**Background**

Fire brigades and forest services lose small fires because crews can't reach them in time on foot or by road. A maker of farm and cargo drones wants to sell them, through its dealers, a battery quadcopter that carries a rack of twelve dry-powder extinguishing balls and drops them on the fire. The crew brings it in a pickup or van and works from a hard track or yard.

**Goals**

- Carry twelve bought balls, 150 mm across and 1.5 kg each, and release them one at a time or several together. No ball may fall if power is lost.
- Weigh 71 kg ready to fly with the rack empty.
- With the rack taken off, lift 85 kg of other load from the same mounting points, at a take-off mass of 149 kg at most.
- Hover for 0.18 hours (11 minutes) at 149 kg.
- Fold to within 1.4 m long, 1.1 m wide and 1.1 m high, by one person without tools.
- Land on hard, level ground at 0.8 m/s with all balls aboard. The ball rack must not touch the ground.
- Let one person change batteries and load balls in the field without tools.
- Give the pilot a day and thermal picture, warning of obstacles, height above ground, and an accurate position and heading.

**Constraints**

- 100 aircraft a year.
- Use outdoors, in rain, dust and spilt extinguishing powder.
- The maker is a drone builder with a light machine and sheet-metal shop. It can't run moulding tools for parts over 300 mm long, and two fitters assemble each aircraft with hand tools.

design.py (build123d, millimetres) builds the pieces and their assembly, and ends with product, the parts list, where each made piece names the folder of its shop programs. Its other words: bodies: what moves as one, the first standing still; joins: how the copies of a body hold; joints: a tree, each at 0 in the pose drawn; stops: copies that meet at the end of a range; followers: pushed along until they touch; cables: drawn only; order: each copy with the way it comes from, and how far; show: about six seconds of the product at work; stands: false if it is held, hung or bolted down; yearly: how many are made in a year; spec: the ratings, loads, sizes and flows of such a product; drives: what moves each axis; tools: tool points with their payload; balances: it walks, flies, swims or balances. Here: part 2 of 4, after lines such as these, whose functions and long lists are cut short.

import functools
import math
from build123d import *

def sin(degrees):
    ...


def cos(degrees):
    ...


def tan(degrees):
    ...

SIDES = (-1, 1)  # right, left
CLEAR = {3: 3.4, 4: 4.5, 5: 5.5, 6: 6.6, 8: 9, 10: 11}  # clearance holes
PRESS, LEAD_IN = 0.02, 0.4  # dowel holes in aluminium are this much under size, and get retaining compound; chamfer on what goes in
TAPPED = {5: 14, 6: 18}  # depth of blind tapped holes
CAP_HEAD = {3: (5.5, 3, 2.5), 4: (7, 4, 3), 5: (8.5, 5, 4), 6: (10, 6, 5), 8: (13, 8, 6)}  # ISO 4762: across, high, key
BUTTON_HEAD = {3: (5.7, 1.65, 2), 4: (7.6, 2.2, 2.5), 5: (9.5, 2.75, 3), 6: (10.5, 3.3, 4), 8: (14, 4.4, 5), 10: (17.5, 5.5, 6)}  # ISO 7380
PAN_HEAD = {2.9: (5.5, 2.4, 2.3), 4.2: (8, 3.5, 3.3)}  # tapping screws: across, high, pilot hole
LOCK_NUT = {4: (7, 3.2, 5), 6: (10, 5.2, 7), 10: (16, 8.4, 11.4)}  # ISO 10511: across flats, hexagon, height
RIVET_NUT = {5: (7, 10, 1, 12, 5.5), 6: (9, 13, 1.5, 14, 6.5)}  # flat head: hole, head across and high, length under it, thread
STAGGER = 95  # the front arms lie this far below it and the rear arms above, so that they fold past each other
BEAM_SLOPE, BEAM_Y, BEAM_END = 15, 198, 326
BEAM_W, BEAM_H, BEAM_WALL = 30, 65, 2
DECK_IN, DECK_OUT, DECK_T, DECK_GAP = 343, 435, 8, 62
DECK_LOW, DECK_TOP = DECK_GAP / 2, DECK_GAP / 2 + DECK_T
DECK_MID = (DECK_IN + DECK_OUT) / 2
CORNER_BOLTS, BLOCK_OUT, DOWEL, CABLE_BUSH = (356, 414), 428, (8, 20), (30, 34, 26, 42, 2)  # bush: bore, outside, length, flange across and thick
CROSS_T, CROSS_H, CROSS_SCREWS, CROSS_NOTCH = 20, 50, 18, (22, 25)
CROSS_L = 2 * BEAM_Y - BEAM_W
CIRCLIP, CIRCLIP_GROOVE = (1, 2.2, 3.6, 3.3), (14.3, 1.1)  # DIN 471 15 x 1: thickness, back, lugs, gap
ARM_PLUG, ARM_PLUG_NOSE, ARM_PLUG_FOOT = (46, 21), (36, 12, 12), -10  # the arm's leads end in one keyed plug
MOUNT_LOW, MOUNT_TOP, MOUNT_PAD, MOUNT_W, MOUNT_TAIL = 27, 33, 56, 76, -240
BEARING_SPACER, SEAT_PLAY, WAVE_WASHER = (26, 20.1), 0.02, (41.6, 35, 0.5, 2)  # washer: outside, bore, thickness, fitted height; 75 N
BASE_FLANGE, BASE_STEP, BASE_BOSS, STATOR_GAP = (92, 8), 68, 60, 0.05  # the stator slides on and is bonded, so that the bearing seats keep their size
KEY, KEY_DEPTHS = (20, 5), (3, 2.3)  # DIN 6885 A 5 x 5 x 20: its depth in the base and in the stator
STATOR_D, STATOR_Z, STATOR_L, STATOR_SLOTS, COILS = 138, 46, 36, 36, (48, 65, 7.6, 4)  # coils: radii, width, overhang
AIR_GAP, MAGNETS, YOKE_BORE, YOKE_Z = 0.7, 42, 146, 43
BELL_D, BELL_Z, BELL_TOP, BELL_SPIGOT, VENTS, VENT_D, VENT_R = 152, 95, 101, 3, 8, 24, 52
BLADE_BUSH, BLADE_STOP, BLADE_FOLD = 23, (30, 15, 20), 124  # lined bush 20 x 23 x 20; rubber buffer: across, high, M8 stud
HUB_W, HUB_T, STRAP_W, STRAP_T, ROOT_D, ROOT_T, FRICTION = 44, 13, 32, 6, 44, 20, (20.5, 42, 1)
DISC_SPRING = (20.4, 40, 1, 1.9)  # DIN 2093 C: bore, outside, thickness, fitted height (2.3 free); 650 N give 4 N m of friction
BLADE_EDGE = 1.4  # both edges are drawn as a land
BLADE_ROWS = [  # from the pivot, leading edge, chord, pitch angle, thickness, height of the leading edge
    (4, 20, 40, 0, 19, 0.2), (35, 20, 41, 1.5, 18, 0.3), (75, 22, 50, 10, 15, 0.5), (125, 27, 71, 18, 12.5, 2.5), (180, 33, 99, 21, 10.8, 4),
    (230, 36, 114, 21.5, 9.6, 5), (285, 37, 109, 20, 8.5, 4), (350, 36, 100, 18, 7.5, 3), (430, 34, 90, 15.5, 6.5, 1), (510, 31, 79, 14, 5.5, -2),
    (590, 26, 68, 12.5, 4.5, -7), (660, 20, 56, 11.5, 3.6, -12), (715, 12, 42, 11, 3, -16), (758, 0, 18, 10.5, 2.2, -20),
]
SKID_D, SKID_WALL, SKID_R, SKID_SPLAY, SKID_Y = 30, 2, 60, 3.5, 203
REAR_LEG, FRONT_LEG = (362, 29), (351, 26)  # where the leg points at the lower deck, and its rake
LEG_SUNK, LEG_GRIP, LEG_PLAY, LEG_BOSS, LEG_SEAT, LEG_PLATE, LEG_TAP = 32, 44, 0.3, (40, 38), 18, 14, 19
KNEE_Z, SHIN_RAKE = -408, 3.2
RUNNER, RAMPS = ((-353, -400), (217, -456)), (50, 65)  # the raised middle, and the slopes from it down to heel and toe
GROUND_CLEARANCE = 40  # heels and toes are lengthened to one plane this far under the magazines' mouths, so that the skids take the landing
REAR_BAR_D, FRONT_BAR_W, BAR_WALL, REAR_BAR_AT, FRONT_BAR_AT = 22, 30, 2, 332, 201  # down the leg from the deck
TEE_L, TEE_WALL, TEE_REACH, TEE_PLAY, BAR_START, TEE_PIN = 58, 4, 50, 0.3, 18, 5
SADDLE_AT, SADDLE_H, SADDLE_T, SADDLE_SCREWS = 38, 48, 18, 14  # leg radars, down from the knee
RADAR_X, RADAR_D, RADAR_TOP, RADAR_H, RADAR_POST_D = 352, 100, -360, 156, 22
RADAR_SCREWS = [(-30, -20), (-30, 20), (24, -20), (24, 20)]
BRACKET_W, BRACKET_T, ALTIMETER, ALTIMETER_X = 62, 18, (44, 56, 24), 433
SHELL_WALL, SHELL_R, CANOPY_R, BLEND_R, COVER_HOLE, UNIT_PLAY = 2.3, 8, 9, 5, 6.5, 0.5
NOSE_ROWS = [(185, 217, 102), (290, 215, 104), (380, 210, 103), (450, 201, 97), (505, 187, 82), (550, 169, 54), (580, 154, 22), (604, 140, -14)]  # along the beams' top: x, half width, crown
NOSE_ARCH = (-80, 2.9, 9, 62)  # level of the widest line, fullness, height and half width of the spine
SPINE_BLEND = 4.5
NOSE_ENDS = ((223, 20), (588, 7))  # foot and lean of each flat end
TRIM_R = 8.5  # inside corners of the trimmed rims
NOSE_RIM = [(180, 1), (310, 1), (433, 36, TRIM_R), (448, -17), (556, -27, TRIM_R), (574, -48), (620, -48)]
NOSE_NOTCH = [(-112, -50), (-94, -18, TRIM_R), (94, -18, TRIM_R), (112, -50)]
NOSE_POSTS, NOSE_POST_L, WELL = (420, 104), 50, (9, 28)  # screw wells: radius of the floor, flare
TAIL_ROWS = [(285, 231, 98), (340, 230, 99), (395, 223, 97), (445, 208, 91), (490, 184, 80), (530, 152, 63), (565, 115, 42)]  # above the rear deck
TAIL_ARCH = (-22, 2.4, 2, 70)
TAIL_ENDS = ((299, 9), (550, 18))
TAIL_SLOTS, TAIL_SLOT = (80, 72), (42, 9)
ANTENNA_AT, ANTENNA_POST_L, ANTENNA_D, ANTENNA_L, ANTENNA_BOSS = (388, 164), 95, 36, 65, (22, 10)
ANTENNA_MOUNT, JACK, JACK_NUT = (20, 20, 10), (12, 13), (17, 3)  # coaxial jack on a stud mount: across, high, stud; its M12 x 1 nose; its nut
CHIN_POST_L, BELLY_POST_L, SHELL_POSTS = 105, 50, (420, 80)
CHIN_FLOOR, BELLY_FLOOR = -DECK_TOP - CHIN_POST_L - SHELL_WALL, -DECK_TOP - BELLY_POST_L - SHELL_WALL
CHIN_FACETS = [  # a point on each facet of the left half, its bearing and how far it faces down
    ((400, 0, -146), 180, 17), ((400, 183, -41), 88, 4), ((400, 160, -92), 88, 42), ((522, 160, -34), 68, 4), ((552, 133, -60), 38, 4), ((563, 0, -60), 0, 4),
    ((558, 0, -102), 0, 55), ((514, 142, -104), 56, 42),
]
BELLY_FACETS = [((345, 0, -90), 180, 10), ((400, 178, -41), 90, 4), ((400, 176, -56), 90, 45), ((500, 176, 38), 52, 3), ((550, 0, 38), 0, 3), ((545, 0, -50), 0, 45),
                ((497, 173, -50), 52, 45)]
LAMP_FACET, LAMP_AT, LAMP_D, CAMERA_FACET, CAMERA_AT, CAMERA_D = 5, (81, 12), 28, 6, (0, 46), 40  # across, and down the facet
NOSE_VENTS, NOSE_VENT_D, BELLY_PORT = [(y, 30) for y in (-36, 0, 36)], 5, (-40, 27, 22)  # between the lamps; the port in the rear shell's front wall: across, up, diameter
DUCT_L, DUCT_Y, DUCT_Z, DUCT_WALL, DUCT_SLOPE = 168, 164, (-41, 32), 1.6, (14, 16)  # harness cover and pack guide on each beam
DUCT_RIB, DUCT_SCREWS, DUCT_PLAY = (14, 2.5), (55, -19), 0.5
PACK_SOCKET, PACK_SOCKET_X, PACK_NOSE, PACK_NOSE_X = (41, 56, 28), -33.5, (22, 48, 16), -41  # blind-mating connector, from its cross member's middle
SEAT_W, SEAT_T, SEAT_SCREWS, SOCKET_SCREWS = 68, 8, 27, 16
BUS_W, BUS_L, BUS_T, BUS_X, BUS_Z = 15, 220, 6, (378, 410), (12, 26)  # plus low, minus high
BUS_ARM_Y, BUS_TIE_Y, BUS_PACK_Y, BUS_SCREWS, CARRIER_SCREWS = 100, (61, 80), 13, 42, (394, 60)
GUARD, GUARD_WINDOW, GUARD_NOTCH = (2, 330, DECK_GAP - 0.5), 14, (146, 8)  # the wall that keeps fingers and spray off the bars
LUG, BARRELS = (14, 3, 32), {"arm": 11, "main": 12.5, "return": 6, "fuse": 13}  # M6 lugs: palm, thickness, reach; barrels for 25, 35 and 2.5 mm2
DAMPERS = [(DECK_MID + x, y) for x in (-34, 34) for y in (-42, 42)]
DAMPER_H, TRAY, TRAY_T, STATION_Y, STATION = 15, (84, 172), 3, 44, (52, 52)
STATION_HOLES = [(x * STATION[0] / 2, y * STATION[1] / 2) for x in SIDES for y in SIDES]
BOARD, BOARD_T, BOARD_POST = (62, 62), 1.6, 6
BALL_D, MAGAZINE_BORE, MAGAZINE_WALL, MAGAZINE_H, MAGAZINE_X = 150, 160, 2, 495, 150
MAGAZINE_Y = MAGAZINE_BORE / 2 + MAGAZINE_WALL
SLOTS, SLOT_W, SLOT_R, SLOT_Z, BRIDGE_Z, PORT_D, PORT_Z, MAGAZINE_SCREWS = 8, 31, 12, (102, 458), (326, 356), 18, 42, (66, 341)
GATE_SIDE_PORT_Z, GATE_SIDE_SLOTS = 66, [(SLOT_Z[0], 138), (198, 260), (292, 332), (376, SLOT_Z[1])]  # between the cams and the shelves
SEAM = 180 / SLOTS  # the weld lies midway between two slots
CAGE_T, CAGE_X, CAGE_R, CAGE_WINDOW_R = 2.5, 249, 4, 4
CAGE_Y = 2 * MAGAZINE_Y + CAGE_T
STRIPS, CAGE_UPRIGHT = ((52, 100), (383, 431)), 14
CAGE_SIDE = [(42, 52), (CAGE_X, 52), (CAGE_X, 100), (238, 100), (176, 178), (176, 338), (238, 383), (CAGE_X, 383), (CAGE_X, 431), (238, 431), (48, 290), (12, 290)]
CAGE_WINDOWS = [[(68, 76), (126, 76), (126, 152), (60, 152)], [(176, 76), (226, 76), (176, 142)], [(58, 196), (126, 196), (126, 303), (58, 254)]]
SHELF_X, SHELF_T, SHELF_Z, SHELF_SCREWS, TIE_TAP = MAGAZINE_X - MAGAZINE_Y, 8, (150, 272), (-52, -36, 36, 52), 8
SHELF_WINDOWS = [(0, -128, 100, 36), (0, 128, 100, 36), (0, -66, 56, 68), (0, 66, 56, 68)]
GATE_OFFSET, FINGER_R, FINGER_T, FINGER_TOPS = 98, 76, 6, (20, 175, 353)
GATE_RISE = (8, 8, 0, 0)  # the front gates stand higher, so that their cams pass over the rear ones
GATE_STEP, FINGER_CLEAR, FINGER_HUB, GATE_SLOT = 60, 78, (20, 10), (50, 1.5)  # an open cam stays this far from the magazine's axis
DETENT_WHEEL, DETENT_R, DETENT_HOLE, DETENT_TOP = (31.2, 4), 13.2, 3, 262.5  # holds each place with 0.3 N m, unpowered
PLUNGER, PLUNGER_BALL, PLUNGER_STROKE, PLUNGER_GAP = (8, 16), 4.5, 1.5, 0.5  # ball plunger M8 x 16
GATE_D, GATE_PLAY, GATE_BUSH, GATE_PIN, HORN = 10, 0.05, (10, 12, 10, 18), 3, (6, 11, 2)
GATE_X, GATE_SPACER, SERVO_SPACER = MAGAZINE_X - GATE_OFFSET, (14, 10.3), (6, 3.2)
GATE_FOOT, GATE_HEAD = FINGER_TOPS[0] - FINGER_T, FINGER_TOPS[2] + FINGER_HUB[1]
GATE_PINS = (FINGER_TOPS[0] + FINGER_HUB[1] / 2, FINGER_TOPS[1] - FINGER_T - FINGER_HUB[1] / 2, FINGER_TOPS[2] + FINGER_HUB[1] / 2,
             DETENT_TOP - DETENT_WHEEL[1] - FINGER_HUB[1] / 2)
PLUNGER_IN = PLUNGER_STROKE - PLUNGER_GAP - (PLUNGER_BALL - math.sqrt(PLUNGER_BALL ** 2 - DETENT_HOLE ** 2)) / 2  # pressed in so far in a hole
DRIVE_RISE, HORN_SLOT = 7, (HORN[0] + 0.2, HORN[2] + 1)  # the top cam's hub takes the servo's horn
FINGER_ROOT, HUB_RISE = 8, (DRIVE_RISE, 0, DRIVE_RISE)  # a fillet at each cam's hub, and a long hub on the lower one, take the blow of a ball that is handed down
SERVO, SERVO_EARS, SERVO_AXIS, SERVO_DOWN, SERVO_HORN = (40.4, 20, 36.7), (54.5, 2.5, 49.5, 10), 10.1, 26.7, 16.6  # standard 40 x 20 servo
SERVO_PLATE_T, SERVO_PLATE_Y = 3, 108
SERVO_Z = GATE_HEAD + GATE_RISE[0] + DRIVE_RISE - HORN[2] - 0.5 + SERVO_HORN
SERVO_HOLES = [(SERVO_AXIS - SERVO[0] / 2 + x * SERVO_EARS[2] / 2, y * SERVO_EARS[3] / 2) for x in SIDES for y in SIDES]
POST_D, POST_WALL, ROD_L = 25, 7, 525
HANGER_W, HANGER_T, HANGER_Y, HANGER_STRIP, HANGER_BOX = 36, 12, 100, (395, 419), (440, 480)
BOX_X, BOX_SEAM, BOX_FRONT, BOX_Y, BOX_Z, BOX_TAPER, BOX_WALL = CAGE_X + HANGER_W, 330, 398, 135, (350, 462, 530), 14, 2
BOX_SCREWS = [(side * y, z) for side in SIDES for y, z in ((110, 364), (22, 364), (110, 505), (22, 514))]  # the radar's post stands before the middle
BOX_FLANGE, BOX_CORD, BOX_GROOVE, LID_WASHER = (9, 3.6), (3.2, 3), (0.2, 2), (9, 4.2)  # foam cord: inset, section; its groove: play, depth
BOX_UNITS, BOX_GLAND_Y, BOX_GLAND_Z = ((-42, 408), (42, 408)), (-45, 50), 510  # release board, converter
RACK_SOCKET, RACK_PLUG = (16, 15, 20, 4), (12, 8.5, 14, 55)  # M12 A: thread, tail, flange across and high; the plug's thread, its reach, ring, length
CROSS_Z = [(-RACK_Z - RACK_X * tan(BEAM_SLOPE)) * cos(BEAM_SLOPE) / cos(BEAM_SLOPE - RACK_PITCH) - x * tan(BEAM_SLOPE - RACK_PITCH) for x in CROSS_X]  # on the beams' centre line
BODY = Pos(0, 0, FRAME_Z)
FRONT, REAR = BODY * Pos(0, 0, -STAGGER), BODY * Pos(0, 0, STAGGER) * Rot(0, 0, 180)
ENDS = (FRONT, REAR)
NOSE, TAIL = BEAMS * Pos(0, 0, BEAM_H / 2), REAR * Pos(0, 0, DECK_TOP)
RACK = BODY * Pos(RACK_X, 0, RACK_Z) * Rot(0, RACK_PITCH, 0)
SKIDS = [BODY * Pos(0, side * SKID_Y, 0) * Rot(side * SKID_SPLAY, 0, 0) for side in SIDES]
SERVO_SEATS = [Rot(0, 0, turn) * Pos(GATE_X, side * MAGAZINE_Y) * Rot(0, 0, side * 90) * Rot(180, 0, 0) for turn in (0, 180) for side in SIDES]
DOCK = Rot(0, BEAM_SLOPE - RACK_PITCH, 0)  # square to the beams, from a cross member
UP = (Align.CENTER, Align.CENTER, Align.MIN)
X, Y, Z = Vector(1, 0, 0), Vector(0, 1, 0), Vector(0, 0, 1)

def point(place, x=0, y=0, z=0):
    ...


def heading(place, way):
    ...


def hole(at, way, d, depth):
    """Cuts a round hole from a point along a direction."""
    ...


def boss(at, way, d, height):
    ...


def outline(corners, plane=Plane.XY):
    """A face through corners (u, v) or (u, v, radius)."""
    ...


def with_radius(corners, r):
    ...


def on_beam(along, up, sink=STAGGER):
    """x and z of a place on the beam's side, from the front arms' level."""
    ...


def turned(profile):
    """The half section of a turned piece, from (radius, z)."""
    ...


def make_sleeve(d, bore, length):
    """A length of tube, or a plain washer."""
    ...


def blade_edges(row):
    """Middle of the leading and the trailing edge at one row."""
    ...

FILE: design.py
def blade_section(row):
    (nose, tail), foil = blade_edges(row), min(row[3] / 8, 1)  # the shank's oval turns into a cambered foil
    skins = []
    for side in (1, -1):
        spots = []
        for t in (0, 0.02, 0.08, 0.2, 0.35, 0.5, 0.65, 0.8, 0.92, 0.98, 1):
            full = foil * 2.6 * math.sqrt(t) * (1 - t) + (1 - foil) * 2 * math.sqrt(t * (1 - t))
            spots.append(nose + (tail - nose) * t + Z * (foil * 0.1 * row[2] * t * (1 - t) + side * (BLADE_EDGE + (row[4] - BLADE_EDGE) * full) / 2))
        skins.append(spots)
    top, under = skins
    steps = [0, 0.8, 1.8, 3.2, 4.8, 6.3, 7.8, 9.3, 10.6, 11.4, 12]
    return Wire([Edge.make_spline(top, parameters=steps), Edge.make_line(top[-1], under[-1]), Edge.make_spline(under, parameters=steps),
                 Edge.make_line(under[0], top[0])])


@functools.cache
def blade_blank():
    """The anticlockwise blade without its eye."""
    with BuildPart() as blade:
        add(Solid.make_loft([blade_section(row) for row in BLADE_ROWS]))
        revolve(turned([(0, -ROOT_T / 2), (ROOT_D / 2 - 0.4, -ROOT_T / 2), (ROOT_D / 2, -1.2), (ROOT_D / 2, 1.2), (ROOT_D / 2 - 0.4, ROOT_T / 2), (0, ROOT_T / 2)]),
                Axis.Z)
    return blade.part


def make_blade(hand):
    with BuildPart() as blade:
        add(blade_blank() if hand > 0 else mirror(blade_blank(), Plane.XZ, mode=Mode.PRIVATE))
        hole((0, 0, -ROOT_T), Z, BLADE_BUSH, 2 * ROOT_T)
    return blade.part


# ======== Undercarriage
def on_leg(end, down):
    """A point of the front (1) or rear (-1) leg's axis in the skid's plane, so far down from the deck."""
    x, rake = FRONT_LEG if end > 0 else REAR_LEG
    return Vector(end * (x + down * sin(rake)), 0, (-end * STAGGER - DECK_TOP) / cos(SKID_SPLAY) - down * cos(rake))


def leg_at(end, z):
    return on_leg(end, (on_leg(end, 0).Z - z) / cos((FRONT_LEG if end > 0 else REAR_LEG)[1]))


def to_ground(at, way):
    """Where the tube, run on from a point of the skid's plane in a direction, comes to lie on the ground."""
    place = RACK.inverse() * SKIDS[0]
    return at - way * (point(place, *at).Z + GROUND_CLEARANCE - SKID_D / 2) / heading(place, way).Z


KNEE, SHIN = leg_at(1, KNEE_Z), Vector(sin(SHIN_RAKE), 0, -cos(SHIN_RAKE))
HEEL, TOE = to_ground(on_leg(-1, 0), on_leg(-1, 1) - on_leg(-1, 0)), to_ground(KNEE, SHIN)
RAMP_TOPS = [Vector(x, 0, z) for x, z in RUNNER]
RAMP_FEET = [to_ground(top, Vector(end * cos(slope), 0, -sin(slope))) for end, top, slope in zip(SIDES, RAMP_TOPS, RAMPS)]
SKID_PATH = [on_leg(-1, LEG_SUNK), HEEL, RAMP_FEET[0], *RAMP_TOPS, RAMP_FEET[1], TOE, KNEE, on_leg(1, LEG_SUNK)]
SHIN_PLACE = Plane(KNEE + SHIN * SADDLE_AT, x_dir=SHIN.cross(Y), z_dir=-SHIN).location
LEG_BOLT_AT = LEG_SUNK + LEG_GRIP / 2


def on_skid(end, side, down):
    return point(SKIDS[side > 0], *on_leg(end, down))


def tee_place(end, side):
    """z up the leg, x toward the other skid."""
    down = FRONT_BAR_AT if end > 0 else REAR_BAR_AT
    at, up = on_skid(end, side, down), (on_skid(end, side, 0) - on_skid(end, side, down)).normalized()
    return Plane(at, x_dir=-side * Y - up * up.dot(-side * Y), z_dir=up).location


def bar_place(end):
    """The middle of a cross bar; z across the aircraft, y square to the legs."""
    tee = tee_place(end, 1)
    return Plane((tee.position.X, 0, tee.position.Z), x_dir=heading(tee, Y).cross(Y), z_dir=Y).location


def bar_reach(end):
    return tee_place(end, 1).position.Y - BAR_START


def skid_holes():
    """Middle, direction and diameter of the holes across the skid."""
    holes = [(on_leg(end, LEG_BOLT_AT), Y, CLEAR[6]) for end in SIDES]
    holes += [(on_leg(end, down), (on_leg(end, 1) - on_leg(end, 0)).cross(Y), TEE_PIN + 1) for end, down in ((1, FRONT_BAR_AT), (-1, REAR_BAR_AT))]
    return holes + [(point(SHIN_PLACE, z=z * SADDLE_SCREWS), heading(SHIN_PLACE, X), CLEAR[4]) for z in SIDES]


def make_skid():
    """One tube: rear leg, heel, runner, toe and front leg."""
    with BuildPart() as skid:
        with BuildLine() as path:
            FilletPolyline(*SKID_PATH, radius=SKID_R)
        with BuildSketch(Plane(SKID_PATH[0], z_dir=SKID_PATH[1] - SKID_PATH[0])):
            Circle(SKID_D / 2)
            Circle(SKID_D / 2 - SKID_WALL, mode=Mode.SUBTRACT)
        sweep(path=path.wire())
        for at, way, d in skid_holes():
            hole(at - way * SKID_D, way, d, 2 * SKID_D)
    return skid.part


def leg_socket_place(end, side):
    """Under a corner block, x outward."""
    return ENDS[end < 0] * Pos(0, end * side * BEAM_Y, -DECK_TOP)


def leg_axis(end, side):
    """Top and direction of the leg, and the direction of its cross bolt, in its socket's coordinates."""
    inside = leg_socket_place(end, side).inverse() * SKIDS[side > 0]
    top = point(inside, *on_leg(end, 0))
    return top, point(inside, *on_leg(end, 1)) - top, heading(inside, side * Y)


def leg_socket_outline(end, side):
    """The side view of a leg socket, and the y of its two flanks."""
    (top, down, _), rake = leg_axis(end, side), (FRONT_LEG if end > 0 else REAR_LEG)[1]
    r, mouth, middle = LEG_BOSS[0] / 2 + 1.5, top + down * (LEG_SUNK + LEG_GRIP + 2), top + down * LEG_BOLT_AT
    inner, outer = [(mouth.X + k * r * cos(rake), mouth.Z + k * r * sin(rake)) for k in SIDES]
    shape = [(DECK_IN, 0), (BLOCK_OUT - 3, 0), (BLOCK_OUT - 3, -LEG_PLATE, 4), (outer[0] + (LEG_PLATE + outer[1]) * tan(rake), -LEG_PLATE, 5.5), outer, inner,
             (DECK_IN, inner[1] + (inner[0] - DECK_IN) / tan(rake), 12)]
    return shape, min(round(middle.Y - r), -8), max(round(middle.Y + r), 8)


def make_leg_socket(end, side):
    """Takes the raked leg; the corner bolts screw into it through both decks."""
    (top, down, across), (shape, low, high) = leg_axis(end, side), leg_socket_outline(end, side)
    middle, mouth = top + down * LEG_BOLT_AT, top + down * (LEG_SUNK + LEG_GRIP)
    with BuildPart() as socket:
        extrude(outline(shape, Plane.XZ.offset(-high)), high - low)
        hole(mouth - down * LEG_BOSS[1], down, 1.7 * LEG_BOSS[0], 2 * LEG_GRIP)
        with BuildSketch(Plane(mouth, x_dir=across, z_dir=-down)):
            Circle(LEG_BOSS[0] / 2)
            Rectangle(2 * LEG_SEAT, LEG_BOSS[0] + 2, mode=Mode.INTERSECT)  # flats for bolt and nut
        extrude(amount=LEG_BOSS[1])
        hole(top + down * LEG_SUNK, down, SKID_D + LEG_PLAY, 2 * LEG_GRIP)
        hole(middle - across * 30, across, CLEAR[6], 60)
        for x in CORNER_BOLTS:
            hole((x, 0, 0), -Z, 8, LEG_TAP)
    return socket.part


def make_cross_bar(end):
    reach = bar_reach(end)
    with BuildPart() as bar:
        with BuildSketch():
            for wall, mode in ((0, Mode.ADD), (BAR_WALL, Mode.SUBTRACT)):
                Rectangle(FRONT_BAR_W - 2 * wall, FRONT_BAR_W - 2 * wall, mode=mode) if end > 0 else Circle(REAR_BAR_D / 2 - wall, mode=mode)
        extrude(amount=reach, both=True)
        for z in bar_pins(end):
            hole((0, -FRONT_BAR_W, z), Y, TEE_PIN, 2 * FRONT_BAR_W)
    return bar.part


def bar_pins(end):
    return [side * (bar_reach(end) - (TEE_REACH - BAR_START) / 2) for side in SIDES] + [0] * (end > 0)


def make_tee(end):
    """Joins a cross bar to a leg; both are pinned in it."""
    bar = tee_place(end, 1).inverse() * bar_place(end) * Pos(0, 0, bar_reach(end))
    size = (FRONT_BAR_W if end > 0 else REAR_BAR_D) + TEE_PLAY
    with BuildPart() as tee:
        Cylinder(SKID_D / 2 + TEE_WALL, TEE_L)
        chamfer(tee.edges().filter_by(GeomType.CIRCLE), 2)
        for wall, start, mode in ((TEE_WALL, BAR_START, Mode.ADD), (0, 0, Mode.SUBTRACT)):
            with BuildSketch(Plane(bar * Pos(0, 0, start))):
                (RectangleRounded(size + 2 * wall, size + 2 * wall, 3) if wall else Rectangle(size, size)) if end > 0 else Circle(size / 2 + wall)
            extrude(amount=BAR_START - TEE_REACH - start, mode=mode)
        Cylinder((SKID_D + TEE_PLAY) / 2, 2 * TEE_L, mode=Mode.SUBTRACT)
        hole((0, -SKID_D, 0), Y, TEE_PIN, 2 * SKID_D)
        hole(point(bar, 0, -SKID_D, (BAR_START - TEE_REACH) / 2), heading(bar, Y), TEE_PIN, 2 * SKID_D)
    return tee.part


def make_leg_saddle():
    """One of a pair round the shin, under a leg radar."""
    with BuildPart() as saddle:
        with BuildSketch(Plane.XY.offset(-SADDLE_H / 2)):
            with Locations(((SADDLE_T + 1) / 2, 0)):
                Rectangle(SADDLE_T - 1, SKID_D + 6)
            chamfer(vertices().group_by(Axis.X)[-1], 8)
            Circle(SKID_D / 2, mode=Mode.SUBTRACT)
        extrude(amount=SADDLE_H)
        for z in SIDES:
            hole((0, 0, z * SADDLE_SCREWS), X, CLEAR[4], SADDLE_T)
    return saddle.part


def make_radar_bracket():
    """Slides on the front bar; the scanning radar hangs from it. Origin on the radar's axis, at its top."""
    bar = (BODY * Pos(RADAR_X, 0, RADAR_TOP)).inverse() * bar_place(1)
    front = ALTIMETER_X - RADAR_X + ALTIMETER[0] / 2
    with BuildPart() as bracket:
        extrude(outline([(-46, 0), (front, 0), (front, BRACKET_T + 12), (48, BRACKET_T + 12), (36, BRACKET_T), (-46, BRACKET_T)], Plane.XZ), BRACKET_W / 2, both=True)
        with BuildSketch():  # hollow underneath
            with Locations(*[(x, 0) for x in (-22, 22)]):
                RectangleRounded(42, BRACKET_W - 6, 3)
            with Locations((ALTIMETER_X - RADAR_X - 5.5, 0)):
                RectangleRounded(49, BRACKET_W - 6, 3)
            Circle(11, mode=Mode.SUBTRACT)
            with Locations(*RADAR_SCREWS, *[(ALTIMETER_X - RADAR_X, side * 22) for side in SIDES]):
                Circle(6.5, mode=Mode.SUBTRACT)
        extrude(amount=BRACKET_T - 3, mode=Mode.SUBTRACT)
        with BuildSketch(Plane(bar)):
            RectangleRounded(FRONT_BAR_W + 2 * TEE_WALL, FRONT_BAR_W + 2 * TEE_WALL, 3)
        extrude(amount=BRACKET_W / 2, both=True)
        with Locations(bar):
            Box(FRONT_BAR_W + TEE_PLAY, FRONT_BAR_W + TEE_PLAY, 2 * BRACKET_W, mode=Mode.SUBTRACT)
        hole(point(bar, 0, -FRONT_BAR_W, 0), heading(bar, Y), TEE_PIN, 2 * FRONT_BAR_W)
        hole((0, 0, 0), Z, CLEAR[6], BRACKET_T)
        hole((0, 0, 0), Z, 12, BRACKET_T - 8)
        for x, y in RADAR_SCREWS:
            hole((x, y, 0), Z, CLEAR[4], BRACKET_T)
        for side in SIDES:
            hole((ALTIMETER_X - RADAR_X, side * 22, 0), Z, PAN_HEAD[2.9][2], 12)
    return bracket.part


RADAR_POST_L = -STAGGER - DECK_TOP - RADAR_TOP - BRACKET_T


def make_radar_post():
    with BuildPart() as post:
        Cylinder(RADAR_POST_D / 2, RADAR_POST_L, align=UP)
        hole((0, 0, 0), Z, 6, TAPPED[6])
        hole((0, 0, RADAR_POST_L), -Z, 6, TAPPED[6])
    return post.part


# ======== Canopies and lower shells, vacuum-formed
def canopy_point(row, arch, t):
    """A point of the arch at one row (x, half width, crown); t runs from -1 over the crown to 1."""
    (x, half, crown), (low, full, spine, spine_half) = row, arch
    a = 90 * (0.62 * abs(t) + 0.38 * abs(t) ** 3)
    r = (sin(a) ** full + max(cos(a), 0) ** full) ** (-1 / full)
    y = math.copysign(half * r * sin(a), t)
    return Vector(x, y, low + (crown - low) * r * cos(a) - spine / (1 + math.exp((spine_half * half / 190 - abs(y)) / SPINE_BLEND)))


@functools.cache
def canopy_body(nose, wall):
    """The front or rear canopy as a solid, drawn in by wall."""
    rows, arch, ends = (NOSE_ROWS, NOSE_ARCH, NOSE_ENDS) if nose else (TAIL_ROWS, TAIL_ARCH, TAIL_ENDS)
    guide, wires, steps = Edge.make_spline([Vector(*row) for row in rows]), [], [k / 20 - 1 for k in range(41)]
    for k in range(15):
        row, ahead, spots = guide @ (k / 14), guide @ (k / 14) + (guide % (k / 14)) * 0.1, []
        for t in steps:
            at = canopy_point(row, arch, t)
            near = min(max(t, -0.998), 0.998)
            out = (canopy_point(ahead, arch, t) - at).cross(canopy_point(row, arch, near + 0.001) - canopy_point(row, arch, near - 0.001)).normalized()
            spots.append(at - Vector(0, out.Y, out.Z) * (wall / (1 - out.X ** 2)))
        wires.append(Wire([Edge.make_spline(spots, parameters=steps), Edge.make_line(spots[-1], spots[0])]))
    with BuildPart() as body:
        add(Solid.make_loft(wires))
        split(bisect_by=Plane.XY.offset(arch[0] + 8), keep=Keep.TOP)
        for way, (foot, lean) in zip(SIDES, ends):
            face = Plane((foot, 0, 0), z_dir=(way * cos(lean), 0, sin(lean))).offset(-wall)
            split(bisect_by=face, keep=Keep.BOTTOM)
            fillet(body.edges().filter_by(lambda e: abs(face.to_local_coords(e @ 0.5).Z) < 0.01 and (e @ 0.5).Z > arch[0] + 9), CANOPY_R - wall)
    return body.part


@functools.cache
def nose_form(wall):
    with BuildPart() as form:
        add(canopy_body(True, wall))
        for side in SIDES:
            with Locations(NOSE.inverse() * FRONT * Pos(NOSE_POSTS[0], side * NOSE_POSTS[1], DECK_TOP + NOSE_POST_L + SHELL_WALL)):
                add(rounded_cone(WELL[0], WELL[1], 40, -wall, 3), mode=Mode.SUBTRACT)
            fillet(form.edges(Select.NEW), BLEND_R - wall)
    return form.part


def rounded_cone(r, flare, height, inset, edge):
    """A cone that widens along z from a flat end, with that end's edge rounded."""
    r -= inset * tan(45 - flare / 2)
    with BuildPart() as cone:
        revolve(turned([(0, inset), (r, inset, edge - inset), (r + (height - inset) * tan(flare), height), (0, height)]), Axis.Z)
    return cone.part


@functools.cache
def tail_form(wall):
    with BuildPart() as form:
        add(canopy_body(False, wall))
        for side in SIDES:
            with Locations(Pos(ANTENNA_AT[0], side * ANTENNA_AT[1], ANTENNA_POST_L + SHELL_WALL) * Rot(180, 0, 0)):
                add(rounded_cone(*ANTENNA_BOSS, 58, wall, 4.5))
            fillet(form.edges(Select.NEW), BLEND_R + wall)
    return form.part


def make_front_canopy():
    with BuildPart() as canopy:
        add(nose_form(0))
        add(nose_form(SHELL_WALL), mode=Mode.SUBTRACT)
        extrude(outline(nose_scrap(), Plane.XZ), 250, both=True, mode=Mode.SUBTRACT)
        extrude(outline(NOSE_NOTCH, Plane.YZ.offset(NOSE_RIM[4][0])), 100, mode=Mode.SUBTRACT)
        for side in SIDES:
            seat = NOSE.inverse() * FRONT * Pos(NOSE_POSTS[0], side * NOSE_POSTS[1], DECK_TOP + NOSE_POST_L - 1)
            hole(seat.position, heading(seat, Z), COVER_HOLE, 6)
    return canopy.part


def make_rear_canopy():
    with BuildPart() as canopy:
        add(tail_form(0))
        add(tail_form(SHELL_WALL), mode=Mode.SUBTRACT)
        split(bisect_by=Plane.XY.offset(0.2), keep=Keep.TOP)
        with BuildSketch(Plane.YZ.offset(TAIL_ENDS[0][0])):
            with Locations(*[(side * TAIL_SLOTS[0], TAIL_SLOTS[1]) for side in SIDES]):
                SlotOverall(*TAIL_SLOT)
        extrude(amount=22, mode=Mode.SUBTRACT)
        for side in SIDES:
            hole((ANTENNA_AT[0], side * ANTENNA_AT[1], ANTENNA_POST_L - 1), Z, JACK[0] + UNIT_PLAY, 6)
    return canopy.part


def facet(row, side=1):
    """The plane of one facet: z out of the shell, x level."""
    (x, y, z), bearing, down = row
    return Plane((x, side * y, z), x_dir=(-side * sin(bearing), cos(bearing), 0), z_dir=(cos(bearing) * cos(down), side * sin(bearing) * cos(down), -sin(down)))


@functools.cache
def tub(nose, wall):
    """A lower shell as a solid, drawn in by wall: flat facets with rounded edges."""
    rows, floor = (CHIN_FACETS, CHIN_FLOOR) if nose else (BELLY_FACETS, BELLY_FLOOR)
    with BuildPart() as body:
        with Locations((450, 0, floor + SHELL_R)):
            Box(400, 500, 70 - floor, align=UP)
        for row in rows:
            for side in SIDES if row[0][1] else (1,):
                split(bisect_by=facet(row, side).offset(-SHELL_R), keep=Keep.BOTTOM)
        offset(amount=SHELL_R - wall, kind=Kind.ARC)
    return body.part


def nose_scrap():
    """What is trimmed off the front canopy, seen from the side."""
    return [*NOSE_RIM, (NOSE_RIM[-1][0], -120), (NOSE_RIM[0][0], -120)]


def shell_scrap(nose):
    """What is trimmed off a lower shell, seen from the side: it lies under the lower deck, then rises to the canopy."""
    riser, brow = DECK_OUT + TRIM_R + 0.5, NOSE_NOTCH[1][1]
    start, dip, *rest = [on_beam(x, BEAM_H / 2 + z - 1) for x, z, *_ in (*NOSE_RIM[3:5], (NOSE_RIM[5][0], brow), (NOSE_RIM[6][0], brow))]
    seam = [(riser, start[1] - 3), (*dip, TRIM_R), *rest] if nose else [(riser, DECK_TOP - 1), (600, DECK_TOP - 1)]
    return [(300, -DECK_TOP - 0.5), (riser, -DECK_TOP - 0.5, TRIM_R), *seam, (seam[-1][0], 120), (300, 120)]


LAMP_PLACES = [facet(CHIN_FACETS[LAMP_FACET]).location * Pos(side * LAMP_AT[0], -LAMP_AT[1]) for side in SIDES]
CAMERA_PLACE = facet(CHIN_FACETS[CAMERA_FACET]).location * Pos(CAMERA_AT[0], -CAMERA_AT[1])
KEY_PLACE = facet(CHIN_FACETS[LAMP_FACET]).location * Pos(0, -LAMP_AT[1])


def make_lower_shell(nose):
    with BuildPart() as shell:
        add(tub(nose, 0))
        add(tub(nose, SHELL_WALL), mode=Mode.SUBTRACT)
        extrude(outline(shell_scrap(nose), Plane.XZ), 250, both=True, mode=Mode.SUBTRACT)
        for side in SIDES:
            hole((SHELL_POSTS[0], side * SHELL_POSTS[1], (CHIN_FLOOR if nose else BELLY_FLOOR) - 1), Z, COVER_HOLE, 6)
        hole((SHELL_POSTS[0] + 20, 0, (CHIN_FLOOR if nose else BELLY_FLOOR) - 1), Z, COVER_HOLE, 6)  # drain
        if nose:
            for place, d in [(lamp, LAMP_D) for lamp in LAMP_PLACES] + [(CAMERA_PLACE, CAMERA_D), (KEY_PLACE, RACK_SOCKET[0])]:
                hole(point(place, z=1), heading(place, -Z), d + UNIT_PLAY, 6)
            for across, down in NOSE_VENTS:
                wall = facet(CHIN_FACETS[LAMP_FACET]).location
                hole(point(wall, across, -down, 1), heading(wall, -Z), NOSE_VENT_D, 6)
        else:
            wall = facet(BELLY_FACETS[0]).location
            hole(point(wall, *BELLY_PORT[:2], 1), heading(wall, -Z), BELLY_PORT[2], 6)
    return shell.part


# ======== Electrics
def bus_top(pole):
    return -DECK_LOW + BUS_Z[pole] + BUS_T


def bus_terminals(pole):
    """y of each terminal on the plus (0) or minus (1) bar, and the way its lug points."""
    return [(-BUS_ARM_Y, -90), (BUS_ARM_Y, 90), ((2 * pole - 1) * BUS_PACK_Y, 180), (-BUS_TIE_Y[pole], 180), (BUS_TIE_Y[pole], 180)]


def make_bus_bar():
    """One bar serves both poles; each uses five of its terminals, so that no lug lies over the other's screws"""
    with BuildPart() as bar:
        with BuildSketch():
            RectangleRounded(BUS_W, BUS_L, 3)
        extrude(amount=BUS_T)
        for side in SIDES:
            hole((0, side * BUS_SCREWS, 0), Z, CLEAR[4], BUS_T)
            for y in (BUS_ARM_Y, *BUS_TIE_Y, BUS_PACK_Y):
                hole((0, side * y, 0), Z, 6, BUS_T)
    return bar.part


def make_bus_carrier():
    """Holds the two bars off the lower deck and apart, behind a wall with a window for each lead"""
    (thick, length, high), front = GUARD, BUS_X[1] + 8
    with BuildPart() as carrier:
        with BuildSketch():
            with Locations(((DECK_IN + front) / 2, 0)):
                Rectangle(front - DECK_IN, 2 * CARRIER_SCREWS[1] + 16)
            with Locations((DECK_IN + 6, 0)):
                Rectangle(12, length)
            with Locations((RADAR_X + 4, 0)):
                RectangleRounded(20, 60, 4, mode=Mode.SUBTRACT)
            with Locations((sum(BUS_X) / 2, 0)):
                RectangleRounded(16, 60, 4, mode=Mode.SUBTRACT)
        extrude(amount=3)
        with Locations((DECK_IN + thick / 2, 0, 0)):
            Box(thick, length, high, align=UP)
        for pole in (0, 1):
            for y, _ in bus_terminals(pole)[2:]:
                hole((DECK_IN, y, BUS_Z[pole] + BUS_T + BARRELS["main"] / 2), X, GUARD_WINDOW, thick)
        with Locations(*[(DECK_IN, side * GUARD_NOTCH[0], high) for side in SIDES]):
            Box(2 * thick, GUARD_NOTCH[1], 2 * GUARD_NOTCH[1], mode=Mode.SUBTRACT)
        for side in SIDES:
            hole((CARRIER_SCREWS[0], side * CARRIER_SCREWS[1], 0), Z, CLEAR[4], 3)
            for x, height in zip(BUS_X, BUS_Z):
                with Locations((x, side * BUS_SCREWS, 3)):
                    Box(16, 13, height - 3, align=UP)
                hole((x, side * BUS_SCREWS, height), -Z, PAN_HEAD[4.2][2], 10.5)
    return carrier.part


def make_socket_seat():
    """Hangs under a cross member and holds a pack's socket square to the beams"""
    floor, back, low = -PACK_SOCKET[2] / 2, PACK_SOCKET_X - PACK_SOCKET[0] / 2, -CROSS_H / 2
    tip, heel, root = [point(DOCK, x, 0, z) for x, z in ((back, floor), (back, floor - SEAT_T), (0, floor))]
    face = tip + (root - tip) * ((-CROSS_T / 2 - tip.X) / (root.X - tip.X))
    shape = [(CROSS_T / 2, low), (CROSS_T / 2, low - SEAT_T), (-CROSS_T, low - SEAT_T), (heel.X, heel.Z), (tip.X, tip.Z), (face.X, face.Z), (-CROSS_T / 2, low)]
    with BuildPart() as seat:
        extrude(outline(shape, Plane.XZ), SEAT_W / 2, both=True)
        with BuildSketch(Plane.XY.offset(-CROSS_H)):
            RectangleRounded(POST_D + 3, POST_D + 3, 4)  # round the rack's post
        extrude(amount=CROSS_H, mode=Mode.SUBTRACT)
        for side in SIDES:
            hole((0, side * SEAT_SCREWS, low), -Z, CLEAR[5], SEAT_T)
            hole(point(DOCK, PACK_NOSE_X, side * SOCKET_SCREWS, floor), heading(DOCK, -Z), CLEAR[4], SEAT_T)
            hole(point(DOCK, PACK_NOSE_X, side * SOCKET_SCREWS, floor - SEAT_T + 2), heading(DOCK, -Z), 9, 2 * SEAT_T)
    return seat.part

def make_cable_duct():
    """Covers the harness along the beam; its slope and its pointed rib lead the pack down onto its socket"""
    (low, high), (run, fall), beam, wall = DUCT_Z, DUCT_SLOPE, CROSS_L / 2, DUCT_WALL
    skin = [(beam, high), (DUCT_Y + run, high), (DUCT_Y, high - fall), (DUCT_Y, low), (beam, low), (beam, -BEAM_H / 2), (beam - wall, -BEAM_H / 2),
            (beam - wall, low + wall), (DUCT_Y + wall, low + wall), (DUCT_Y + wall, high - fall - wall / 2), (DUCT_Y + run + wall / 2, high - wall), (beam, high - wall)]
    half, shoulder = DUCT_RIB[0] / 2, high - fall - DUCT_RIB[0]
    with BuildPart() as duct:
        extrude(outline(skin, Plane.YZ), DUCT_L / 2, both=True)
        extrude(outline([(-half, low), (half, low), (half, shoulder), (1, high - fall), (-1, high - fall), (-half, shoulder)], Plane.XZ.offset(-DUCT_Y)), DUCT_RIB[1])
        for end in SIDES:
            at = Vector(end * DUCT_SCREWS[0], DUCT_Y, DUCT_SCREWS[1])
            boss(at, Y, 14, beam - DUCT_Y - RIVET_NUT[5][2])
            hole(at, Y, 10.5, beam - DUCT_Y - RIVET_NUT[5][2] - 3)
            hole(at, Y, CLEAR[5], beam - DUCT_Y)
    return duct.part


def make_avionics_tray():
    """Floats on four dampers over the upper deck and takes two units"""
    with BuildPart() as tray:
        with BuildSketch():
            RectangleRounded(*TRAY, 6)
            with Locations(*[(0, side * STATION_Y) for side in SIDES]):
                RectangleRounded(36, 36, 5, mode=Mode.SUBTRACT)
            SlotOverall(50, 16, mode=Mode.SUBTRACT)
        extrude(amount=TRAY_T)
        for x, y in DAMPERS:
            hole((x - DECK_MID, y, 0), Z, CLEAR[4], TRAY_T)
        for side in SIDES:
            for x, y in STATION_HOLES:
                hole((x, y + side * STATION_Y, 0), Z, 3, TRAY_T)
    return tray.part


def make_board():
    """The bare power board or release board"""
    with BuildPart() as board:
        with BuildSketch():
            Rectangle(*BOARD)
            with Locations(*STATION_HOLES):
                Circle(1.6, mode=Mode.SUBTRACT)
        extrude(amount=BOARD_T)
    return board.part


def make_power_board():
    return make_board()


def make_release_board():
    return make_board()


# ======== Ball rack
def slot_spans(k):
    """The upright slots at one of the eight bearings, with bridges for the screws to the side plates and to the shelves, and beside the cams."""
    low, second, third, high = GATE_SIDE_SLOTS
    if k in (3, 4, 5):
        return GATE_SIDE_SLOTS if k == 4 else [low, (second[0], third[1]), high]
    return [(SLOT_Z[0], BRIDGE_Z[0]), (BRIDGE_Z[1], SLOT_Z[1])] if k % 4 == 2 else [SLOT_Z]


PORTS = [(k * 360 / SLOTS, PORT_Z) for k in range(-2, 3)] + [(180 + side * SEAM, GATE_SIDE_PORT_Z) for side in SIDES]  # the last two clear the lower cam's slot


def gate_slots():
    return [(top - FINGER_T - GATE_SLOT[1], top + GATE_RISE[0] + GATE_SLOT[1]) for top in FINGER_TOPS]


def make_magazine():
    """Rolled from sheet; the gate stands on its -x side."""
    with BuildPart() as magazine:
        add(make_sleeve(2 * MAGAZINE_Y, MAGAZINE_BORE, MAGAZINE_H), rotation=(0, 0, SEAM))
        for k in range(SLOTS):
            with BuildSketch(Plane.YZ.rotated((0, 0, k * 360 / SLOTS)).offset(MAGAZINE_Y - 8)):
                for low, high in slot_spans(k):
                    with Locations((0, (low + high) / 2)):
                        RectangleRounded(SLOT_W, high - low, SLOT_R)
            extrude(amount=10, mode=Mode.SUBTRACT)
        for bearing, z in PORTS:
            hole((0, 0, z), (cos(bearing), sin(bearing), 0), PORT_D, 2 * MAGAZINE_Y)
        for low, high in gate_slots():
            section = outline([(MAGAZINE_Y - 6, low), (MAGAZINE_Y + 2, low), (MAGAZINE_Y + 2, high), (MAGAZINE_Y - 6, high)],
                              Plane.XZ.rotated((0, 0, 180 - GATE_SLOT[0])))
            revolve(section, Axis.Z, 2 * GATE_SLOT[0], mode=Mode.SUBTRACT)
        for z in MAGAZINE_SCREWS:
            hole((0, -2 * MAGAZINE_Y, z), Y, CLEAR[4], 4 * MAGAZINE_Y)
        for z in SHELF_Z:
            hole((0, 0, z + SHELF_T / 2), -X, CLEAR[4], 2 * MAGAZINE_Y)
    return magazine.part


def cage_side_holes():
    return [(MAGAZINE_X, z, CLEAR[4]) for z in MAGAZINE_SCREWS] + [(x, z + SHELF_T / 2, CLEAR[5]) for x in SHELF_SCREWS[2:] for z in SHELF_Z]


def cage_end_holes():
    return [(side * HANGER_Y, z, CLEAR[6]) for side in SIDES for z in HANGER_STRIP]


def make_rack_frame():
    """One sheet bent to a U: two braced side plates and the two end strips between them."""
    with BuildPart() as frame:
        with BuildSketch():
            for inset, mode in ((0, Mode.ADD), (CAGE_T, Mode.SUBTRACT)):
                RectangleRounded(2 * (CAGE_X - inset), 2 * (CAGE_Y - inset), CAGE_R + CAGE_T - inset, mode=mode)
        extrude(amount=MAGAZINE_H)
        extrude(outline([(x + (x == CAGE_X), z) for x, z in CAGE_SIDE], Plane.XZ), CAGE_Y + 1, both=True, mode=Mode.INTERSECT)
        with Locations((CAGE_X - CAGE_T / 2, 0, STRIPS[0][1])):
            Box(CAGE_T, CAGE_UPRIGHT, STRIPS[1][0] - STRIPS[0][1], align=UP)  # keeps the strips in line on the brake
        for window in CAGE_WINDOWS:
            extrude(outline(with_radius(window, CAGE_WINDOW_R), Plane.XZ), CAGE_Y + 1, both=True, mode=Mode.SUBTRACT)
        for x, z, d in cage_side_holes():
            hole((x, -CAGE_Y, z), Y, d, 2 * CAGE_Y)
        for y, z, d in cage_end_holes():
            hole((CAGE_X, y, z), -X, d, CAGE_T)
    return frame.part


def make_gate_shelf():
    """Joins the two rack frames, carries the gates' bushes and plungers, and passes the magazines' weight to the post"""
    with BuildPart() as shelf:
        with BuildSketch():
            Rectangle(2 * SHELF_X, 2 * (CAGE_Y - CAGE_T))
            for x, y, length, width in SHELF_WINDOWS:
                with Locations((x, y)):
                    RectangleRounded(length, width, 8, mode=Mode.SUBTRACT)
        extrude(amount=SHELF_T)
        hole((0, 0, 0), Z, CLEAR[10], SHELF_T)
        for side in SIDES:
            for end in SIDES:
                hole((end * GATE_X, side * MAGAZINE_Y, 0), Z, GATE_BUSH[1], SHELF_T)
                hole((end * (GATE_X - DETENT_R), side * MAGAZINE_Y, 0), Z, PLUNGER[0], SHELF_T)
                hole((end * SHELF_X, side * MAGAZINE_Y, SHELF_T / 2), -end * X, 4, TIE_TAP)
            for x in SHELF_SCREWS:
                hole((x, side * (CAGE_Y - CAGE_T), SHELF_T / 2), -side * Y, 5, TAPPED[5])
    return shelf.part


def make_servo_plate():
    """The four servos hang through it, over their gates"""
    with BuildPart() as plate:
        with BuildSketch():
            RectangleRounded(2 * SHELF_X, 2 * SERVO_PLATE_Y, 6)
            for seat in SERVO_SEATS:
                at = point(seat, SERVO_AXIS - SERVO[0] / 2)
                with Locations((at.X, at.Y)):
                    Rectangle(SERVO[1] + 0.6, SERVO[0] + 0.6, mode=Mode.SUBTRACT)
            with Locations(*[(0, side * 62) for side in SIDES]):
                RectangleRounded(56, 68, 8, mode=Mode.SUBTRACT)
        extrude(amount=SERVO_PLATE_T)
        hole((0, 0, 0), Z, CLEAR[10], SERVO_PLATE_T)
        for seat in SERVO_SEATS:
            for x, y in SERVO_HOLES:
                hole(point(seat, x, y), Z, 3, SERVO_PLATE_T)
    return plate.part


POST_SPANS = ((SHELF_Z[1] + SHELF_T, SERVO_Z), (SERVO_Z + SERVO_PLATE_T, CROSS_Z[0] - CROSS_H / 2), (SHELF_Z[0] + SHELF_T, SHELF_Z[1]))


def make_rack_post(k):
    """A spacer on the tie rod that hangs the rack from the frame."""
    return make_sleeve(POST_D, POST_D - 2 * POST_WALL, POST_SPANS[k][1] - POST_SPANS[k][0])


HANGER_TOP = CROSS_Z[1] - CROSS_H / 2


def make_rack_hanger():
    """Holds the rack's front end from the second cross member, and carries the control box"""
    with BuildPart() as hanger:
        with Locations((0, 0, STRIPS[1][0])):
            Box(HANGER_W, HANGER_T, HANGER_TOP - STRIPS[1][0], align=UP)
        hole((0, 0, HANGER_TOP), -Z, 6, TAPPED[6])
        for z in HANGER_STRIP:
            hole((-HANGER_W / 2, 0, z), X, 6, TAPPED[6])
        for z in HANGER_BOX:
            hole((HANGER_W / 2, 0, z), -X, 5, TAPPED[5])
    return hanger.part


def make_gate_shaft():
    """Stands between two magazines with three cams and a detent wheel pinned to it"""
    with BuildPart() as shaft:
        boss((0, 0, GATE_FOOT), Z, GATE_D - GATE_PLAY, GATE_HEAD - GATE_FOOT)
        chamfer(shaft.edges().filter_by(GeomType.CIRCLE), LEAD_IN)
        for z in GATE_PINS:
            hole((0, -GATE_D, z), Y, GATE_PIN, 2 * GATE_D)
    return shaft.part


def cam_lead(k):
    """How far the lower, middle or upper cam has turned past its magazine."""
    return (2 - k) * GATE_STEP


def make_gate_finger(k):
    """Its round rim carries one ball in three places of the shaft, with no turning moment; its hollow flanks clear the bore in the other three"""
    (hub, length), tail = FINGER_HUB, GATE_OFFSET - FINGER_CLEAR
    root, out = (-Z * FINGER_T, -Z) if k == 1 else (Vector(), Z)
    with BuildPart() as finger:
        boss((0, 0, 0), -Z, 2 * FINGER_R, FINGER_T)
        boss(root, out, hub, length + HUB_RISE[k])
        fillet(finger.edges().sort_by_distance(root)[0], FINGER_ROOT)
        with BuildSketch():
            with Locations((-tail + 4, 0)):
                Rectangle(2 * FINGER_R, 2 * FINGER_R, align=(Align.MIN, Align.CENTER))
            with PolarLocations(GATE_OFFSET, 2, 2 * GATE_STEP, 4 * GATE_STEP):
                Circle(FINGER_CLEAR, mode=Mode.SUBTRACT)
        extrude(amount=length + DRIVE_RISE, both=True, mode=Mode.INTERSECT)
        hole((0, 0, -FINGER_T - length), Z, GATE_D, FINGER_T + 2 * length + DRIVE_RISE)
        way = heading(Rot(0, 0, -cam_lead(k)), Y)
        hole(Z * (GATE_PINS[k] - FINGER_TOPS[k]) - way * hub, way, GATE_PIN, 2 * hub)
        if k == 2:
            with Locations((0, 0, length + DRIVE_RISE)):
                Box(2 * hub, HORN_SLOT[0], 2 * HORN_SLOT[1], mode=Mode.SUBTRACT)  # the servo's horn drives in this slot
    return finger.part


WHEEL_OUTSIDE = [(FINGER_HUB[0] / 2, -DETENT_WHEEL[1] - FINGER_HUB[1]), (FINGER_HUB[0] / 2, -DETENT_WHEEL[1]), (DETENT_WHEEL[0] / 2, -DETENT_WHEEL[1]), (DETENT_WHEEL[0] / 2, 0)]


def make_detent_wheel():
    """A plunger's ball drops into one of its holes at each place of the gate"""
    with BuildPart() as wheel:
        revolve(turned([(GATE_D / 2, WHEEL_OUTSIDE[0][1]), *WHEEL_OUTSIDE, (GATE_D / 2, 0)]), Axis.Z)
        with PolarLocations(DETENT_R, 360 // GATE_STEP):
            Cylinder(DETENT_HOLE / 2, 2 * DETENT_WHEEL[1], mode=Mode.SUBTRACT)
        hole((0, -FINGER_HUB[0] / 2, GATE_PINS[3] - DETENT_TOP), Y, GATE_PIN, FINGER_HUB[0])
    return wheel.part


def box_body(inset):
    """The control box, lid and all, drawn in by inset."""
    with BuildPart() as body:
        for z, taper in zip((BOX_Z[0] + inset, BOX_Z[1], BOX_Z[2] - inset), (0, 0, BOX_TAPER)):
            with BuildSketch(Plane.XY.offset(z)):
                with Locations(((BOX_X + BOX_FRONT - taper) / 2, 0)):
                    RectangleRounded(BOX_FRONT - taper - BOX_X - 2 * inset, 2 * (BOX_Y - taper - inset), 7 - inset)
        loft(ruled=True)
    return body.part


def seam_band(outer, inner, start, length):
    """A band round the box's seam, between two insets from its skin."""
    def ring(inset):
        half = [(BOX_Y - inset, BOX_Z[0] + inset, *round_in), (BOX_Y - inset, BOX_Z[1]), (BOX_Y - BOX_TAPER - inset, BOX_Z[2] - inset, *round_in)]
        return outline(half + [(-c[0], *c[1:]) for c in reversed(half)], Plane.YZ.offset(start))

    round_in = (3,) * (outer > BOX_WALL)
    with BuildPart() as band:
        extrude(ring(outer), length)
        extrude(ring(inner), length, mode=Mode.SUBTRACT)
    return band.part


def unit_place(k):
    """Where the release board (0) and the servo converter (1) sit on their bosses."""
    return Plane((BOX_X + BOX_WALL + 9, *BOX_UNITS[k]), x_dir=Y, z_dir=X).location


def make_control_box():
    with BuildPart() as box:
        add(box_body(0))
        split(bisect_by=Plane.YZ.offset(BOX_SEAM), keep=Keep.BOTTOM)
        add(box_body(BOX_WALL), mode=Mode.SUBTRACT)
        add(seam_band(1, BOX_FLANGE[0], BOX_SEAM - BOX_FLANGE[1], BOX_FLANGE[1]))
        add(seam_band(BOX_CORD[0] - BOX_GROOVE[0], sum(BOX_CORD) + BOX_GROOVE[0], BOX_SEAM - BOX_GROOVE[1], BOX_GROOVE[1]), mode=Mode.SUBTRACT)
        for y, z in BOX_SCREWS:
            boss((BOX_X + 1, y, z), X, 11, BOX_SEAM - BOX_X - 1)
            hole((BOX_SEAM, y, z), -X, PAN_HEAD[4.2][2], 13)
        for k in (0, 1):
            for x, y in STATION_HOLES:
                boss(point(unit_place(k), x, y), -X, 7, 10)
                hole(point(unit_place(k), x, y), -X, PAN_HEAD[2.9][2], 9)
        for side in SIDES:
            for z in HANGER_BOX:
                hole((BOX_X, side * HANGER_Y, z), X, CLEAR[5], BOX_WALL)
        hole((BOX_X, BOX_GLAND_Y[0], BOX_GLAND_Z), X, 16, BOX_WALL)  # servo leads
        hole(((BOX_X + BOX_SEAM) / 2, BOX_GLAND_Y[1], BOX_Z[2]), -Z, RACK_SOCKET[0] + 0.4, BOX_WALL)  # the rack's socket
    return box.part


def make_control_lid():
    with BuildPart() as lid:
        add(box_body(0))
        split(bisect_by=Plane.YZ.offset(BOX_SEAM), keep=Keep.TOP)
        add(box_body(BOX_WALL), mode=Mode.SUBTRACT)
        add(seam_band(1, BOX_FLANGE[0], BOX_SEAM, BOX_FLANGE[1]))
        for y, z in BOX_SCREWS:
            boss((BOX_SEAM, y, z), X, 14, BOX_FRONT - BOX_SEAM)
        add(box_body(0), mode=Mode.INTERSECT)
        for y, z in BOX_SCREWS:
            hole((BOX_SEAM + 3, y, z), X, 9.5, BOX_FRONT - BOX_SEAM)
            hole((BOX_SEAM, y, z), X, CLEAR[4], 3)
        hole((BOX_FRONT - 6, 0, BOX_Z[0]), Z, 4, BOX_WALL)  # drain
    return lid.part


# ======== Bought parts, to their catalogue sizes
@functools.cache
def screw(d, length, button=False):
    across, high, key = (BUTTON_HEAD if button else CAP_HEAD)[d]
    with BuildPart() as part:
        head = [(across / 2, 0), (across / 2, high * 0.25), (across * 0.25, high)] if button else [(across / 2, 0), (across / 2, high)]
        revolve(turned([(0, -length), (d / 2, -length), (d / 2, 0), *head, (0, high)]), Axis.Z)
        with BuildSketch(Plane.XY.offset(high)):
            RegularPolygon(key / 2, 6, major_radius=False)
        extrude(amount=-high * 0.55, mode=Mode.SUBTRACT)
    return part.part


def tapping_screw(d, length):
    across, high, _ = PAN_HEAD[d]
    with BuildPart() as part:
        revolve(turned([(0, -length), (0.4, -length), (d / 2, 0.8 * d - length), (d / 2, 0), (across / 2, 0), (across / 2, high * 0.55), (across * 0.32, high),
                        (0, high)]), Axis.Z)
    return part.part


def hexagon(across, height, bore):
    with BuildPart() as part:
        with BuildSketch():
            RegularPolygon(across / 2, 6, major_radius=False)
            Circle(bore / 2, mode=Mode.SUBTRACT)
        extrude(amount=height)
    return part.part


def lock_nut(d):
    across, body, high = LOCK_NUT[d]
    with BuildPart() as nut:
        add(hexagon(across, body, d))
        add(make_sleeve(0.92 * across, d, high))
    return nut.part


def set_screw(d, length, tip):
    """Its top face lies on z = 0; tip is the diameter and length of its point."""
    with BuildPart() as part:
        revolve(turned([(0, -length), (tip[0] / 2, -length), (d / 2, tip[1] - length), (d / 2, 0), (0, 0)]), Axis.Z)
        with BuildSketch():
            RegularPolygon(d / 4, 6, major_radius=False)
        extrude(amount=-0.6 * d, mode=Mode.SUBTRACT)
    return part.part


def rivet_nut(d):
    """Its neck folds to a collar behind the wall"""
    bore, head, high, length, threaded = RIVET_NUT[d]
    outside, neck = (bore - 0.1) / 2, 0.58 * d
    with BuildPart() as nut:
        revolve(turned([(d / 2, -length), (outside, -length), (outside, 0), (head / 2, 0), (head / 2, high), (neck, high), (neck, threaded - length),
                        (d / 2, threaded - length)]), Axis.Z)
    return nut.part


def disc_spring():
    """As fitted, with its outer edge on z = 0."""
    bore, outside, thick, high = DISC_SPRING
    with BuildPart() as disc:
        revolve(turned([(outside / 2, 0), (outside / 2, thick), (bore / 2, high), (bore / 2, high - thick)]), Axis.Z)
    return disc.part


def wave_washer():
    """Three waves, at their fitted height."""
    outside, bore, thick, high = WAVE_WASHER
    rims = [Edge.make_spline([(d / 2 * cos(a), d / 2 * sin(a), (high - thick) / 2 * (1 + cos(3 * a))) for a in range(0, 360, 10)], periodic=True) for d in (bore, outside)]
    with BuildPart() as washer:
        extrude(Face.make_surface_from_curves(*rims), thick, dir=Z)
    return washer.part


def circlip():
    thick, back, lugs, gap = CIRCLIP
    r = CIRCLIP_GROOVE[0] / 2
    with BuildPart() as ring:
        with BuildSketch():
            with Locations((0, 0.2 * back)):
                Circle(r + 0.8 * back)
            with Locations((0, -r)):
                Rectangle(3 * gap, 2 * lugs)
            Circle(r + lugs, mode=Mode.INTERSECT)
            Circle(r, mode=Mode.SUBTRACT)
            with Locations((0, -r)):
                Rectangle(gap, 2 * lugs, mode=Mode.SUBTRACT)
        extrude(amount=thick)
    return ring.part


def plunger_body():
    """Its nose lies on z = 0 and looks up."""
    (d, length), r = PLUNGER, PLUNGER_BALL / 2 + 0.05
    with BuildPart() as body:
        revolve(turned([(0, -length), (d / 2, -length), (d / 2, -0.6), (d / 2 - 0.6, 0), (r, 0), (r, -0.6 * length), (0, -0.6 * length)]), Axis.Z)
        with Locations((0, 0, -length)):
            Box(d, 1.2, 3, mode=Mode.SUBTRACT)
    return body.part


def plunger_ball():
    with BuildPart() as part:
        with Locations((0, 0, PLUNGER_STROKE - PLUNGER_IN - PLUNGER_BALL / 2)):
            Sphere(PLUNGER_BALL / 2)
    return part.part


def blade_stop():
    across, high, stud = BLADE_STOP
    with BuildPart() as part:
        revolve(turned([(0, -stud), (4, -stud), (4, 0), (across / 2, 0), (across / 2, high, 1), (0, high)]), Axis.Z)
    return part.part


def parallel_key():
    with BuildPart() as key:
        with BuildSketch():
            SlotOverall(*KEY)
        extrude(amount=KEY[1])
    return key.part


def pin(d, length):
    with BuildPart() as part:
        Cylinder(d / 2, length, align=UP)
    return part.part


def tie_rod():
    with BuildPart() as rod:
        boss((0, 0, 0), -Z, 10, ROD_L)
    return rod.part


def standoff(d, across, length, stud):
    """Hexagonal, with a stud below and a tapped hole above."""
    with BuildPart() as part:
        with BuildSketch():
            RegularPolygon(across / 2, 6, major_radius=False)
        extrude(amount=length)
        boss((0, 0, 0), -Z, d, stud)
        hole((0, 0, length), -Z, d, min(2.5 * d, length - 1))
    return part.part


def flanged_bush(bore, outside, length, flange, thick=1):
    """The flange stands on z = 0."""
    with BuildPart() as bush:
        revolve(turned([(bore / 2, thick - length), (outside / 2, thick - length), (outside / 2, 0), (flange / 2, 0), (flange / 2, thick), (bore / 2, thick)]), Axis.Z)
    return bush.part


def stator():
    """36 wound teeth on a laminated ring."""
    inner, outer, width, over = COILS
    with BuildPart() as part:
        with BuildSketch(Plane.XY.offset(STATOR_Z)):
            Circle(inner + 1)
            Circle(BASE_BOSS / 2, mode=Mode.SUBTRACT)
            with Locations((BASE_BOSS / 2, 0)):
                Rectangle(2 * KEY_DEPTHS[1], KEY[1], mode=Mode.SUBTRACT)
            with PolarLocations(STATOR_D / 2 - 2.7, STATOR_SLOTS):
                Rectangle(5, 10)
        extrude(amount=STATOR_L)
        with BuildSketch(Plane.XY.offset(STATOR_Z - over)):
            with PolarLocations((inner + outer) / 2, STATOR_SLOTS):
                Rectangle(outer - inner, width)
        extrude(amount=STATOR_L + 2 * over)
    return part.part


def magnet_ring():
    depth = (YOKE_BORE - STATOR_D) / 2 - AIR_GAP
    with BuildPart() as ring:
        with Locations((0, 0, YOKE_Z)):
            add(make_sleeve(BELL_D, YOKE_BORE, BELL_Z - YOKE_Z))
        with BuildSketch(Plane.XY.offset(STATOR_Z)):
            with PolarLocations((YOKE_BORE - depth + 0.5) / 2, MAGNETS):
                Rectangle(depth + 0.5, 8.5)
        extrude(amount=STATOR_L)
    return ring.part


def keyed_nose(length, width, height, play=0):
    """The shroud round a connector's contacts; one corner is cut, so that it goes in one way only."""
    with BuildPart() as nose:
        Box(length + play, width + play, height, align=UP)
        chamfer(nose.edges().filter_by(Axis.Z).group_by(Axis.X)[0].sort_by(Axis.Y)[0], 5)
    return nose.part


def arm_plug():
    """Stands in the lead guard; the leads leave it along the tube."""
    with BuildPart() as plug:
        with BuildSketch(Plane.XY.offset(ARM_PLUG_FOOT)):
            SlotOverall(*ARM_PLUG)
        extrude(amount=MOUNT_TOP - ARM_PLUG_FOOT)
        with Locations((0, 0, MOUNT_TOP)):
            add(keyed_nose(*ARM_PLUG_NOSE[:2], ARM_PLUG_NOSE[2] - 1))
    return plug.part
